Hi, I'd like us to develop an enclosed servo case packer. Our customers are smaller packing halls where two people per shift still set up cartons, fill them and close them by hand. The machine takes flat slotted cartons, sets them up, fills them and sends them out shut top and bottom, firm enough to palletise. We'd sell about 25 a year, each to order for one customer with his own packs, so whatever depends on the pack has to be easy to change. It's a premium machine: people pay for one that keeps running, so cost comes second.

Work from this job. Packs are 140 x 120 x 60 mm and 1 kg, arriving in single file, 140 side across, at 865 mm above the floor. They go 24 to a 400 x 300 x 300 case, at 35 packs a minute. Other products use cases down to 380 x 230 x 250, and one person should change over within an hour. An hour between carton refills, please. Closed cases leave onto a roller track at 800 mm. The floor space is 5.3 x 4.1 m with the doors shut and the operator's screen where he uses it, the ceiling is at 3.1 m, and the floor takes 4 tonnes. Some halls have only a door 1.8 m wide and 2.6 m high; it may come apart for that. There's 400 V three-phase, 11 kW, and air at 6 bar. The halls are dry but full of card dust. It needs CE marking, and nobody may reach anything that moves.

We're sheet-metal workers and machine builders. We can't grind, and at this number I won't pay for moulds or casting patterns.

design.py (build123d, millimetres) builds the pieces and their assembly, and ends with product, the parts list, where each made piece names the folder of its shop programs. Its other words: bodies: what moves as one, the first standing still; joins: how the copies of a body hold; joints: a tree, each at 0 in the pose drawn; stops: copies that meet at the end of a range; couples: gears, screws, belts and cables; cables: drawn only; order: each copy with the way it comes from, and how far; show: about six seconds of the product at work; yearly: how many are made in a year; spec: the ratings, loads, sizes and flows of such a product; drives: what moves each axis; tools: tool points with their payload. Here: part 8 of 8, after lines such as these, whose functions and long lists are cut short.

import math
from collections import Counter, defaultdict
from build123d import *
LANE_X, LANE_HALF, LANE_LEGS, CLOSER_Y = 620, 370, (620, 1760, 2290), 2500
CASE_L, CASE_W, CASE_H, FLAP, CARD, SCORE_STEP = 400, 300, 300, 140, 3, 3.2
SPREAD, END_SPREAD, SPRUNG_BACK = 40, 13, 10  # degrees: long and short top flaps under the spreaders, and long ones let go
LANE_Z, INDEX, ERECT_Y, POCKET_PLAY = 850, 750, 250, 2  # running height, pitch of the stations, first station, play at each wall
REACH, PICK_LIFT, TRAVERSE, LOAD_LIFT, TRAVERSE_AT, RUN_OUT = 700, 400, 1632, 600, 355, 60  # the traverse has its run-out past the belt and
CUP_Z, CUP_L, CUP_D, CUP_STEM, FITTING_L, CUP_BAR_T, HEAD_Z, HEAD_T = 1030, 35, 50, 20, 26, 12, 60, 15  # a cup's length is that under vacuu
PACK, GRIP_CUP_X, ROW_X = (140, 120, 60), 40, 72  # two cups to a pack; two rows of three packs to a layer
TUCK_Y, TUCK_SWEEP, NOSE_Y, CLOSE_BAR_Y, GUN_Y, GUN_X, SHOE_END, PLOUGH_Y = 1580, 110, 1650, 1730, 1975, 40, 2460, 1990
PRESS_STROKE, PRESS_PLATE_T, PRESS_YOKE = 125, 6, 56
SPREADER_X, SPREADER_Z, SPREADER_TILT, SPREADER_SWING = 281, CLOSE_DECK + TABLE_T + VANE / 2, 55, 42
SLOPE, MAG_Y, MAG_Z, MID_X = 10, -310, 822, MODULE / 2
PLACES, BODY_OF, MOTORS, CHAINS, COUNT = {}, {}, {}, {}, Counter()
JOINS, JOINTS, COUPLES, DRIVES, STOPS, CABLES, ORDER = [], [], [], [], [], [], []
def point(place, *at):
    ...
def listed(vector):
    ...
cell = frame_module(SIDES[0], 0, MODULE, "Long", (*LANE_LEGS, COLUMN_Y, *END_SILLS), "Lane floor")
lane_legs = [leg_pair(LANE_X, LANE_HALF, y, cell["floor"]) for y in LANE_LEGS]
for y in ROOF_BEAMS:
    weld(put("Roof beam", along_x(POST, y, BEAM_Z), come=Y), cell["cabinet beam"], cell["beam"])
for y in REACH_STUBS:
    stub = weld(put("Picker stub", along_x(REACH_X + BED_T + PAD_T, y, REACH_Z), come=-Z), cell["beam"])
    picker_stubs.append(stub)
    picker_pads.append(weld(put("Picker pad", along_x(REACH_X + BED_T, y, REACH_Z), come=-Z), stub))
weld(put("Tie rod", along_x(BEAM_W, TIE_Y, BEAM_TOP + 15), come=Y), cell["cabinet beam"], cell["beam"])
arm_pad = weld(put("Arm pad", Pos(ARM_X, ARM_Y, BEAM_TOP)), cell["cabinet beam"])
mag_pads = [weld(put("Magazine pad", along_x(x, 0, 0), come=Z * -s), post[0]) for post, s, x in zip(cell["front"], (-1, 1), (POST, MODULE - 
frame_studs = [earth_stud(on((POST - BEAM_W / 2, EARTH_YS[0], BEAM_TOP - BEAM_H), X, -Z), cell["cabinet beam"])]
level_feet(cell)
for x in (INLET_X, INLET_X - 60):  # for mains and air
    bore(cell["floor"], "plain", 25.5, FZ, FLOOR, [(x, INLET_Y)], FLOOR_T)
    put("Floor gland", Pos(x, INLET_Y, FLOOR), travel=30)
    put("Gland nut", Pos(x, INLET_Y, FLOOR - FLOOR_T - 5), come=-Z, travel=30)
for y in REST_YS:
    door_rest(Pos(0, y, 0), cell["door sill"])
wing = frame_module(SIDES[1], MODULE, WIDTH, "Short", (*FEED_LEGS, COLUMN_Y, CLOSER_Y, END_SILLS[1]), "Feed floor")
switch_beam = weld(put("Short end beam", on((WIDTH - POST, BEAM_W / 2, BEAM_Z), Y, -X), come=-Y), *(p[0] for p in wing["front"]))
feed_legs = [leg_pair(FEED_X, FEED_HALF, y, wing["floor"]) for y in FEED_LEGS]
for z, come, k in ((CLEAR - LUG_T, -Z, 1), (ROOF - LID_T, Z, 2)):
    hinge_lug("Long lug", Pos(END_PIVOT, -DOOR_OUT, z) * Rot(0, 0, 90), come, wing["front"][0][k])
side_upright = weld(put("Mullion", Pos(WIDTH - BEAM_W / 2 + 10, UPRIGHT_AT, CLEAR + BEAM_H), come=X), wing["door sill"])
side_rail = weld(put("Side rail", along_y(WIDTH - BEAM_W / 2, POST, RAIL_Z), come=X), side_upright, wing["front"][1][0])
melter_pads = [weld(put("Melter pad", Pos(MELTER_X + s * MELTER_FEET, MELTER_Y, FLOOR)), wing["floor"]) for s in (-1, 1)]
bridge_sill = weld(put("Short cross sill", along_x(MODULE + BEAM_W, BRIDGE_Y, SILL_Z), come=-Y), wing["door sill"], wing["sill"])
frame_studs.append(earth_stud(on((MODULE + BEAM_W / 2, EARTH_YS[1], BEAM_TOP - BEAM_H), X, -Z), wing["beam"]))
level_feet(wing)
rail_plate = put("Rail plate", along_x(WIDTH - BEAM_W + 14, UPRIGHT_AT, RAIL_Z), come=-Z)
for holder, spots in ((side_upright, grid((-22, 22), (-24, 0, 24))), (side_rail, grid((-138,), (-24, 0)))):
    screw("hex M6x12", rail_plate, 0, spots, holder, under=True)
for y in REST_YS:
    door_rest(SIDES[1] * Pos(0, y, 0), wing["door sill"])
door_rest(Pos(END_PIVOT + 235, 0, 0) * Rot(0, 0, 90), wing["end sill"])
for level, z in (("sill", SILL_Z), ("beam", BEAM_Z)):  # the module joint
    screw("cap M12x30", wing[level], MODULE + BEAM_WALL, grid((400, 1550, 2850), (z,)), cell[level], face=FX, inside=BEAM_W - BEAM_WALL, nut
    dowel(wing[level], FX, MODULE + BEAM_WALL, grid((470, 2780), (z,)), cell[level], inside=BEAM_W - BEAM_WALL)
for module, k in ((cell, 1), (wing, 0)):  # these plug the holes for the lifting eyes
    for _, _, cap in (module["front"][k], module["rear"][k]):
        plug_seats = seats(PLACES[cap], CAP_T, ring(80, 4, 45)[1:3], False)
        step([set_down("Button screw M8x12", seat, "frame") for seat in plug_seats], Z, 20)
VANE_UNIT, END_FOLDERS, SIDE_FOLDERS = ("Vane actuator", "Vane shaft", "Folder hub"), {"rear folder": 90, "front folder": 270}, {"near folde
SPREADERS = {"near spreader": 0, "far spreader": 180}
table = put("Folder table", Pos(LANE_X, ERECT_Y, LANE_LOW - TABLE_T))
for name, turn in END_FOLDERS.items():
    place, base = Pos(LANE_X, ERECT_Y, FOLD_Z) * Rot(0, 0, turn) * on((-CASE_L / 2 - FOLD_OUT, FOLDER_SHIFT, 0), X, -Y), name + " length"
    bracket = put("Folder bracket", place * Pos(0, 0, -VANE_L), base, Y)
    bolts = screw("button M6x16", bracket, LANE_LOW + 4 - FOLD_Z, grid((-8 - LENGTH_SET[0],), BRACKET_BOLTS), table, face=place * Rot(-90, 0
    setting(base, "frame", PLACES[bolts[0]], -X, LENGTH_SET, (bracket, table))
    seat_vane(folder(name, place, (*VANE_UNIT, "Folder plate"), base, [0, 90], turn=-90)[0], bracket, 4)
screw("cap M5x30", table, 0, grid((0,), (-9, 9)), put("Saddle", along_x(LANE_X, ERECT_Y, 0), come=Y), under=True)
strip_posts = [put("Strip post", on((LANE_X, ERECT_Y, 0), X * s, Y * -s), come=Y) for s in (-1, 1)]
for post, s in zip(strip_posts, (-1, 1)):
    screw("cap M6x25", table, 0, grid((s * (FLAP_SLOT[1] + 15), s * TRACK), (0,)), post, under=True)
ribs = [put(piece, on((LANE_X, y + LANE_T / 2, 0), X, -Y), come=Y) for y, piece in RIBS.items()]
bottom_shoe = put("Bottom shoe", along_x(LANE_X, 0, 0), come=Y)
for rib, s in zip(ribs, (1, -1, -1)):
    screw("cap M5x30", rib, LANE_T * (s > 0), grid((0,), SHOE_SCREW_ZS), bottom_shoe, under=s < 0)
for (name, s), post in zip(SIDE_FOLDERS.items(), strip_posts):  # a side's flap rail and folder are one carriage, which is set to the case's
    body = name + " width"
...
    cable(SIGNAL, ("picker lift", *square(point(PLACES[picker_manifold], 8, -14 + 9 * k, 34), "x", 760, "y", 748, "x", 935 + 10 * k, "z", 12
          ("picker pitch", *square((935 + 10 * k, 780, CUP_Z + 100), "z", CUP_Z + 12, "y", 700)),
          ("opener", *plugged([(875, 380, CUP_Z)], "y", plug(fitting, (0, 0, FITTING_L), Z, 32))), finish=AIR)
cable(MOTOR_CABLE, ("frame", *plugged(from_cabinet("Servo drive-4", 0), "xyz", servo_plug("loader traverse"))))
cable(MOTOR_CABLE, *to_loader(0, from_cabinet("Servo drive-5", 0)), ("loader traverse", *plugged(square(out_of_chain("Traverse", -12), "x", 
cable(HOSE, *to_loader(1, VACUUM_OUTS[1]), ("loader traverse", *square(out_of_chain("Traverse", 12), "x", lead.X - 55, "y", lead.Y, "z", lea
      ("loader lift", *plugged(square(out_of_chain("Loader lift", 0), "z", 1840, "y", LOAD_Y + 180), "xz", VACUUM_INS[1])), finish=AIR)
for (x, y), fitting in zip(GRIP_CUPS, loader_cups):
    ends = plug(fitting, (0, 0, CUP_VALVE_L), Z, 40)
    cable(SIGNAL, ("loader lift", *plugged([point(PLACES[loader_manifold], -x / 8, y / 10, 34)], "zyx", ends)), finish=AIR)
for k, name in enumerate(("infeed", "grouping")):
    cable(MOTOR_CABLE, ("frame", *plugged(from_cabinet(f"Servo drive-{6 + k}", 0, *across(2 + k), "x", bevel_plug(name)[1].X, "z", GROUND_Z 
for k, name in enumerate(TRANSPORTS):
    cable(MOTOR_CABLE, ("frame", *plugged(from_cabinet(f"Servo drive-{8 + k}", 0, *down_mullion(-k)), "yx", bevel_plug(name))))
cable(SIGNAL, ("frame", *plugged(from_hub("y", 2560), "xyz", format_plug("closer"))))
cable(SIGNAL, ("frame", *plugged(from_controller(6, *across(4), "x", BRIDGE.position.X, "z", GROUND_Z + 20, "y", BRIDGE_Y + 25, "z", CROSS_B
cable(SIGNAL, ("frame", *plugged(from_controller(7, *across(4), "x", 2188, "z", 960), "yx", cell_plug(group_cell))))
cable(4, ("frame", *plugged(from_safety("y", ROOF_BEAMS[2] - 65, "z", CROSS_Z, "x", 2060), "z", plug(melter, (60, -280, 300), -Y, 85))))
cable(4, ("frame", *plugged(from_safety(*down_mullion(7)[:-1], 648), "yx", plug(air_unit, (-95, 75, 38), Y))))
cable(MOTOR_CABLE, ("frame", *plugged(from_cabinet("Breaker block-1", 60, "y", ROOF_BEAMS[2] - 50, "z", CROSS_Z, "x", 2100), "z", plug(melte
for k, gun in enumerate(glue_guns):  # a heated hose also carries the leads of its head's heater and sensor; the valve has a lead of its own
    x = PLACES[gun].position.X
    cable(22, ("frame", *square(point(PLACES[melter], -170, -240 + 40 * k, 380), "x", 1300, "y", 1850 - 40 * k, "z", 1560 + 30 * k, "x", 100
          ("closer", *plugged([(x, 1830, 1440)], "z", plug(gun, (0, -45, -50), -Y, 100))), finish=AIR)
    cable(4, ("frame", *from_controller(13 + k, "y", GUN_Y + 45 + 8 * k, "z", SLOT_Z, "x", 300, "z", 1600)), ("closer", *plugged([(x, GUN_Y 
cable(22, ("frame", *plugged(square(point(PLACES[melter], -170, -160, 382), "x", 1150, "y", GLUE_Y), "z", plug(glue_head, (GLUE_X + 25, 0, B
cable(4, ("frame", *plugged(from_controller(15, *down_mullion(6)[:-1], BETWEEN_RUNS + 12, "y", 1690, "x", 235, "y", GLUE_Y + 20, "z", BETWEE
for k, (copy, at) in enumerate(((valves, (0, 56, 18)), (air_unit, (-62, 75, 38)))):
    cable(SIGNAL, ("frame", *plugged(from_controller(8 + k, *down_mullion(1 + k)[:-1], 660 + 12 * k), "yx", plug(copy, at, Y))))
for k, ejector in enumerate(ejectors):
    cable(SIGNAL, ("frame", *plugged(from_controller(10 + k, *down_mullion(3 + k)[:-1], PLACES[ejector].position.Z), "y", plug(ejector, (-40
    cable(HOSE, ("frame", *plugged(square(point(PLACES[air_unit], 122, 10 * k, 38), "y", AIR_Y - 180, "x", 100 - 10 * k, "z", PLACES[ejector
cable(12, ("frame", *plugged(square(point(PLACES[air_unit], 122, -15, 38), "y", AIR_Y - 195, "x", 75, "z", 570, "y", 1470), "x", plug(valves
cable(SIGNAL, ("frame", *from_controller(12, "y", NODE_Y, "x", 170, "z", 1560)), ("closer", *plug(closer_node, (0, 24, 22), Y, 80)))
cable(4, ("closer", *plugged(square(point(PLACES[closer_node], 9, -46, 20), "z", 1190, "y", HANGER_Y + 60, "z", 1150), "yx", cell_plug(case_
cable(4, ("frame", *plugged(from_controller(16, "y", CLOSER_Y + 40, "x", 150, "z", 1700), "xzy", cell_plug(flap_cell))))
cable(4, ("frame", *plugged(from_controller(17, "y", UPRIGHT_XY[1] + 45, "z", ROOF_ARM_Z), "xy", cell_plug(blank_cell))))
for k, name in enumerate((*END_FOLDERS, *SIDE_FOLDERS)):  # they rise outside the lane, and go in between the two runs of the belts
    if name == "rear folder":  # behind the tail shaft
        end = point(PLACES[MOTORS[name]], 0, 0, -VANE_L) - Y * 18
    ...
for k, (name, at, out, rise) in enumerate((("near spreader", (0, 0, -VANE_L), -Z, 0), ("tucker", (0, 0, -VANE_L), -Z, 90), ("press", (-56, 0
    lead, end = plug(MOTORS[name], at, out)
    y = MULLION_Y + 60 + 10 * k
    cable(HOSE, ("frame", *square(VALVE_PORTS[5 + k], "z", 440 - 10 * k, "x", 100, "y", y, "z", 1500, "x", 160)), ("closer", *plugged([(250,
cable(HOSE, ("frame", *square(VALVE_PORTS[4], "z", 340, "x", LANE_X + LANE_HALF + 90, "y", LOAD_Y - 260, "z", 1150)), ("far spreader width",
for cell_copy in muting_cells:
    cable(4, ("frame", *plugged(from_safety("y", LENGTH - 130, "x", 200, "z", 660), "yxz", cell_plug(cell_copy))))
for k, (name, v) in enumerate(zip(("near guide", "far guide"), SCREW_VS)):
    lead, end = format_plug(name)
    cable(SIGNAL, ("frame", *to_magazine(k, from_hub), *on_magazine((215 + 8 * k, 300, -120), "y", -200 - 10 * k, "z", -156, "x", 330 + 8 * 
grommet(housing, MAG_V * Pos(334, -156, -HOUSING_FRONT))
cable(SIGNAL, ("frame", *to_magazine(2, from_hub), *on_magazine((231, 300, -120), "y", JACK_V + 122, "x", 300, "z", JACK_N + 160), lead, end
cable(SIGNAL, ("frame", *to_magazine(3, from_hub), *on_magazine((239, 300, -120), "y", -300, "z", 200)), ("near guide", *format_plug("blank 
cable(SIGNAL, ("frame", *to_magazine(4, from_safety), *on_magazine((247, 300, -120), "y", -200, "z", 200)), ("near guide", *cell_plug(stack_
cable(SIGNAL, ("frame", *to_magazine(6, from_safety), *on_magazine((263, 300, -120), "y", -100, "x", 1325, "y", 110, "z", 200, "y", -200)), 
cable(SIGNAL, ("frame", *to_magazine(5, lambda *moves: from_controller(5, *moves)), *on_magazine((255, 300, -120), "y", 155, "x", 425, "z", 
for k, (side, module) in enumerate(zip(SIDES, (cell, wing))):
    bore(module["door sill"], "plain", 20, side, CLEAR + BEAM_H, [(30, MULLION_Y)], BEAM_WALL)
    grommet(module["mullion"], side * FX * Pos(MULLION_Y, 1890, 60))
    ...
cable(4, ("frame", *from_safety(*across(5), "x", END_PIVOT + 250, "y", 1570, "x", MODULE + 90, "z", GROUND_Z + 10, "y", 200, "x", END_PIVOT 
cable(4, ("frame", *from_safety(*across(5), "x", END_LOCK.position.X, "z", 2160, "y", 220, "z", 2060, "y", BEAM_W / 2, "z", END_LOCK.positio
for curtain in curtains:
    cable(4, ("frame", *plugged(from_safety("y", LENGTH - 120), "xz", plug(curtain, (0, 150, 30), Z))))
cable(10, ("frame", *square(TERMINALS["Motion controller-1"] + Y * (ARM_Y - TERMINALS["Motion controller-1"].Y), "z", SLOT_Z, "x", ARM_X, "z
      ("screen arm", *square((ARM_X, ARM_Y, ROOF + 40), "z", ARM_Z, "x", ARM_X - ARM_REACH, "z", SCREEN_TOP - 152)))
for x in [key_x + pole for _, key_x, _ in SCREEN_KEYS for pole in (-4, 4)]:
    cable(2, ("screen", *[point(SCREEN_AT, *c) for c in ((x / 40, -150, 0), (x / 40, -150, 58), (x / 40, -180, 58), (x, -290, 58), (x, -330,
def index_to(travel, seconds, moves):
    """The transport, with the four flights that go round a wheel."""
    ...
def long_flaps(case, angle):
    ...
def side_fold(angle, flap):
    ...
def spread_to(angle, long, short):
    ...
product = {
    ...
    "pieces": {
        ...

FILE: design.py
        "Cap screw M8x40": {"bought": "ISO4762 M8x40"},
        "Cap screw M8x80": {"bought": "ISO4762 M8x80"},
        "Hex bolt M14x30": {"bought": "ISO4017 M14x30"},
        "Hex bolt M14x50": {"bought": "ISO4017 M14x50"},
        "Hex bolt M5x16": {"bought": "ISO4017 M5x16"},
        "Hex bolt M6x12": {"bought": "ISO4017 M6x12"},
        "Hex bolt M8x50": {"bought": "ISO4017 M8x50"},
        "Set screw M6x30": {"bought": "ISO4026 M6x30"},
        "Set screw M6x8": {"bought": "ISO4026 M6x8"},
        "Set screw M8x8": {"bought": "ISO4026 M8x8"},
    },

    "bodies": {body: [copy for copy in PLACES if BODY_OF[copy] == body] for body in dict.fromkeys(BODY_OF.values())},
    "joins": JOINS,
    "joints": JOINTS,
    "stops": STOPS,
    "couples": COUPLES,
    "drives": DRIVES,
    "tools": [{"on": gripper, "at": listed(point(GRIP, 0, 0, -CUP_L)), "payload_kg": 15}, {"on": fixed_bar, "at": listed(point(CREASE, -CASE_W / 2, 0, 0)), "payload_kg": 1}],
    # Rails: 400 V 25 A from the mains through isolator, filter and breakers; 24 V 40 A from the switching supply; air at 6 bar from the service unit.
    # 400 V goes through safety contactors 1 and 2 to the nine servo drives (18 A peak, brake output, one hybrid cable each for motor, earth, brake and encoder):
    # 1 picker reach, 2 picker lift, 3 opener, 4 loader traverse, 5 loader lift, 6 infeed, 7 grouping, 8 trailing flights, 9 leading flights. The braking resistor hangs on drive 8.
    # The melter has a breaker of its own, and heats the two top guns and the bottom head through their hoses.
    # 24 V goes through the circuit protector: one channel feeds the distributor board (6 A: fans and both controllers' logic), one the motion controller's outputs (10 A),
    # one the servo drives' logic, encoders and brakes (10 A, never switched; it is chained from drive to drive with the fieldbus and the stop signals),
    # and two safety contactors 3 and 4 (20 A). Behind these, the drive hub gives 24 V and the fieldbus, one cable each, to the four positioning drives (7.5 A, one at a time) and the feed drive (8 A).
    # The motion controller has one cable each to the valve island (folders, spreaders, tucker, press, picker pitch), two ejectors, the air unit, the three glue valves, which it fires
    # by the transport's encoder, upright, retainer, cross bar and pack stop, and the screen.
    # The stop buttons, eighteen door locks, the outfeed's light curtain with its muting cells, and both stack cells reach the safety controller in two channels; the screen's stop shares the screen's cable.
    # It has the servos brake to a stand (safe stop 1), then removes their torque, drops all four contactors, stops the melter's pump and dumps the air; only then does it free the doors.
    # The magazine's mouth is open above the stack; the picker is held to a safely limited speed unless both stack cells see blanks.
    # The earth bar has a wire to each frame, each of the three live cabinets and each of their fronts.
    "cables": CABLES,
    "order": ORDER,
    "show": [
        {"move": {"picker lift": -PICK_LIFT, **dict.fromkeys(SPREADERS, -SPREADER_SWING), "retainer": -813, "loader traverse": 200}, "seconds": 0.6},
        index_to(23, 0.1, long_flaps("spread", SPREAD - SPRUNG_BACK)),
        index_to(160, 0.2, {"picker reach": -100}),
        index_to(180, 0.05, {"picker reach": -120, **long_flaps("tucked", 10)}),
        index_to(323, 0.2, {"picker reach": -240, **dict.fromkeys(SIDE_FOLDERS, 90)}),
        index_to(385, 0.1, {"picker reach": -280, **long_flaps("tucked", 12)}),
        index_to(447, 0.1, {"spread front flap": 18, **long_flaps("tucked", 42)}),
        index_to(490, 0.1, {"spread front flap": 42, **long_flaps("tucked", 58)}),
        index_to(560, 0.1, {"spread front flap": 92, "opener": 30, "loader traverse": 350, **long_flaps("tucked", 70)}),
        index_to(650, 0.15, {"spread front flap": END_SPREAD + 90, "opener": 55, "loader traverse": 550, **long_flaps("tucked", SPRUNG_BACK + 90)}),
        index_to(705, 0.15, {"opener": 80, "loader traverse": 700}),
        index_to(705, 0.2, {"tucker": 55, "opener": 90}),
        index_to(705, 0.1, {"tucker": 80, "spread rear flap": 35}),
        index_to(705, 0.05, {"tucker": 90, "spread rear flap": 80}),
        index_to(705, 0.1, {"tucker": TUCK_SWEEP, "spread rear flap": END_SPREAD + 90}),
        index_to(747, 0.1, {}),
        index_to(INDEX, 0.05, {}),
        {"move": {**side_fold(45, 45), **spread_to(-18, -16, -END_SPREAD), "tucker": 55, "press": 60, "picker reach": -400, "picker lift": -350, "infeed": 120, "grouping": 150}, "seconds": 0.25},
        {"move": {**side_fold(0, 90), **spread_to(0, -SPREAD, -END_SPREAD), "tucker": 0, "press": PRESS_STROKE - 5, "picker reach": -480, "picker lift": -270, "picker pitch": SLOPE, "infeed": 260, "grouping": 320}, "seconds": 0.25},
        {"move": {"loader traverse": GRIP.position.X - LANE_X + ROW_X, "picker reach": -667, "picker lift": -245, **dict.fromkeys(END_FOLDERS, 90), "blank feed": 45}, "seconds": 0.6},
        {"move": {"loader lift": -564, "picker reach": -200, "press": 0}, "seconds": 0.8},
        {"move": {"picker reach": -150, "opener": 0, "picker pitch": 0}, "seconds": 0.6},
        {"move": {"picker reach": 0, "picker lift": 0}, "seconds": 0.6},
        {"move": dict.fromkeys(END_FOLDERS, 0), "seconds": 0.4},
    ],
    "spec": {"grams": 3000000, "volts": 400, "watts": 11000},
}
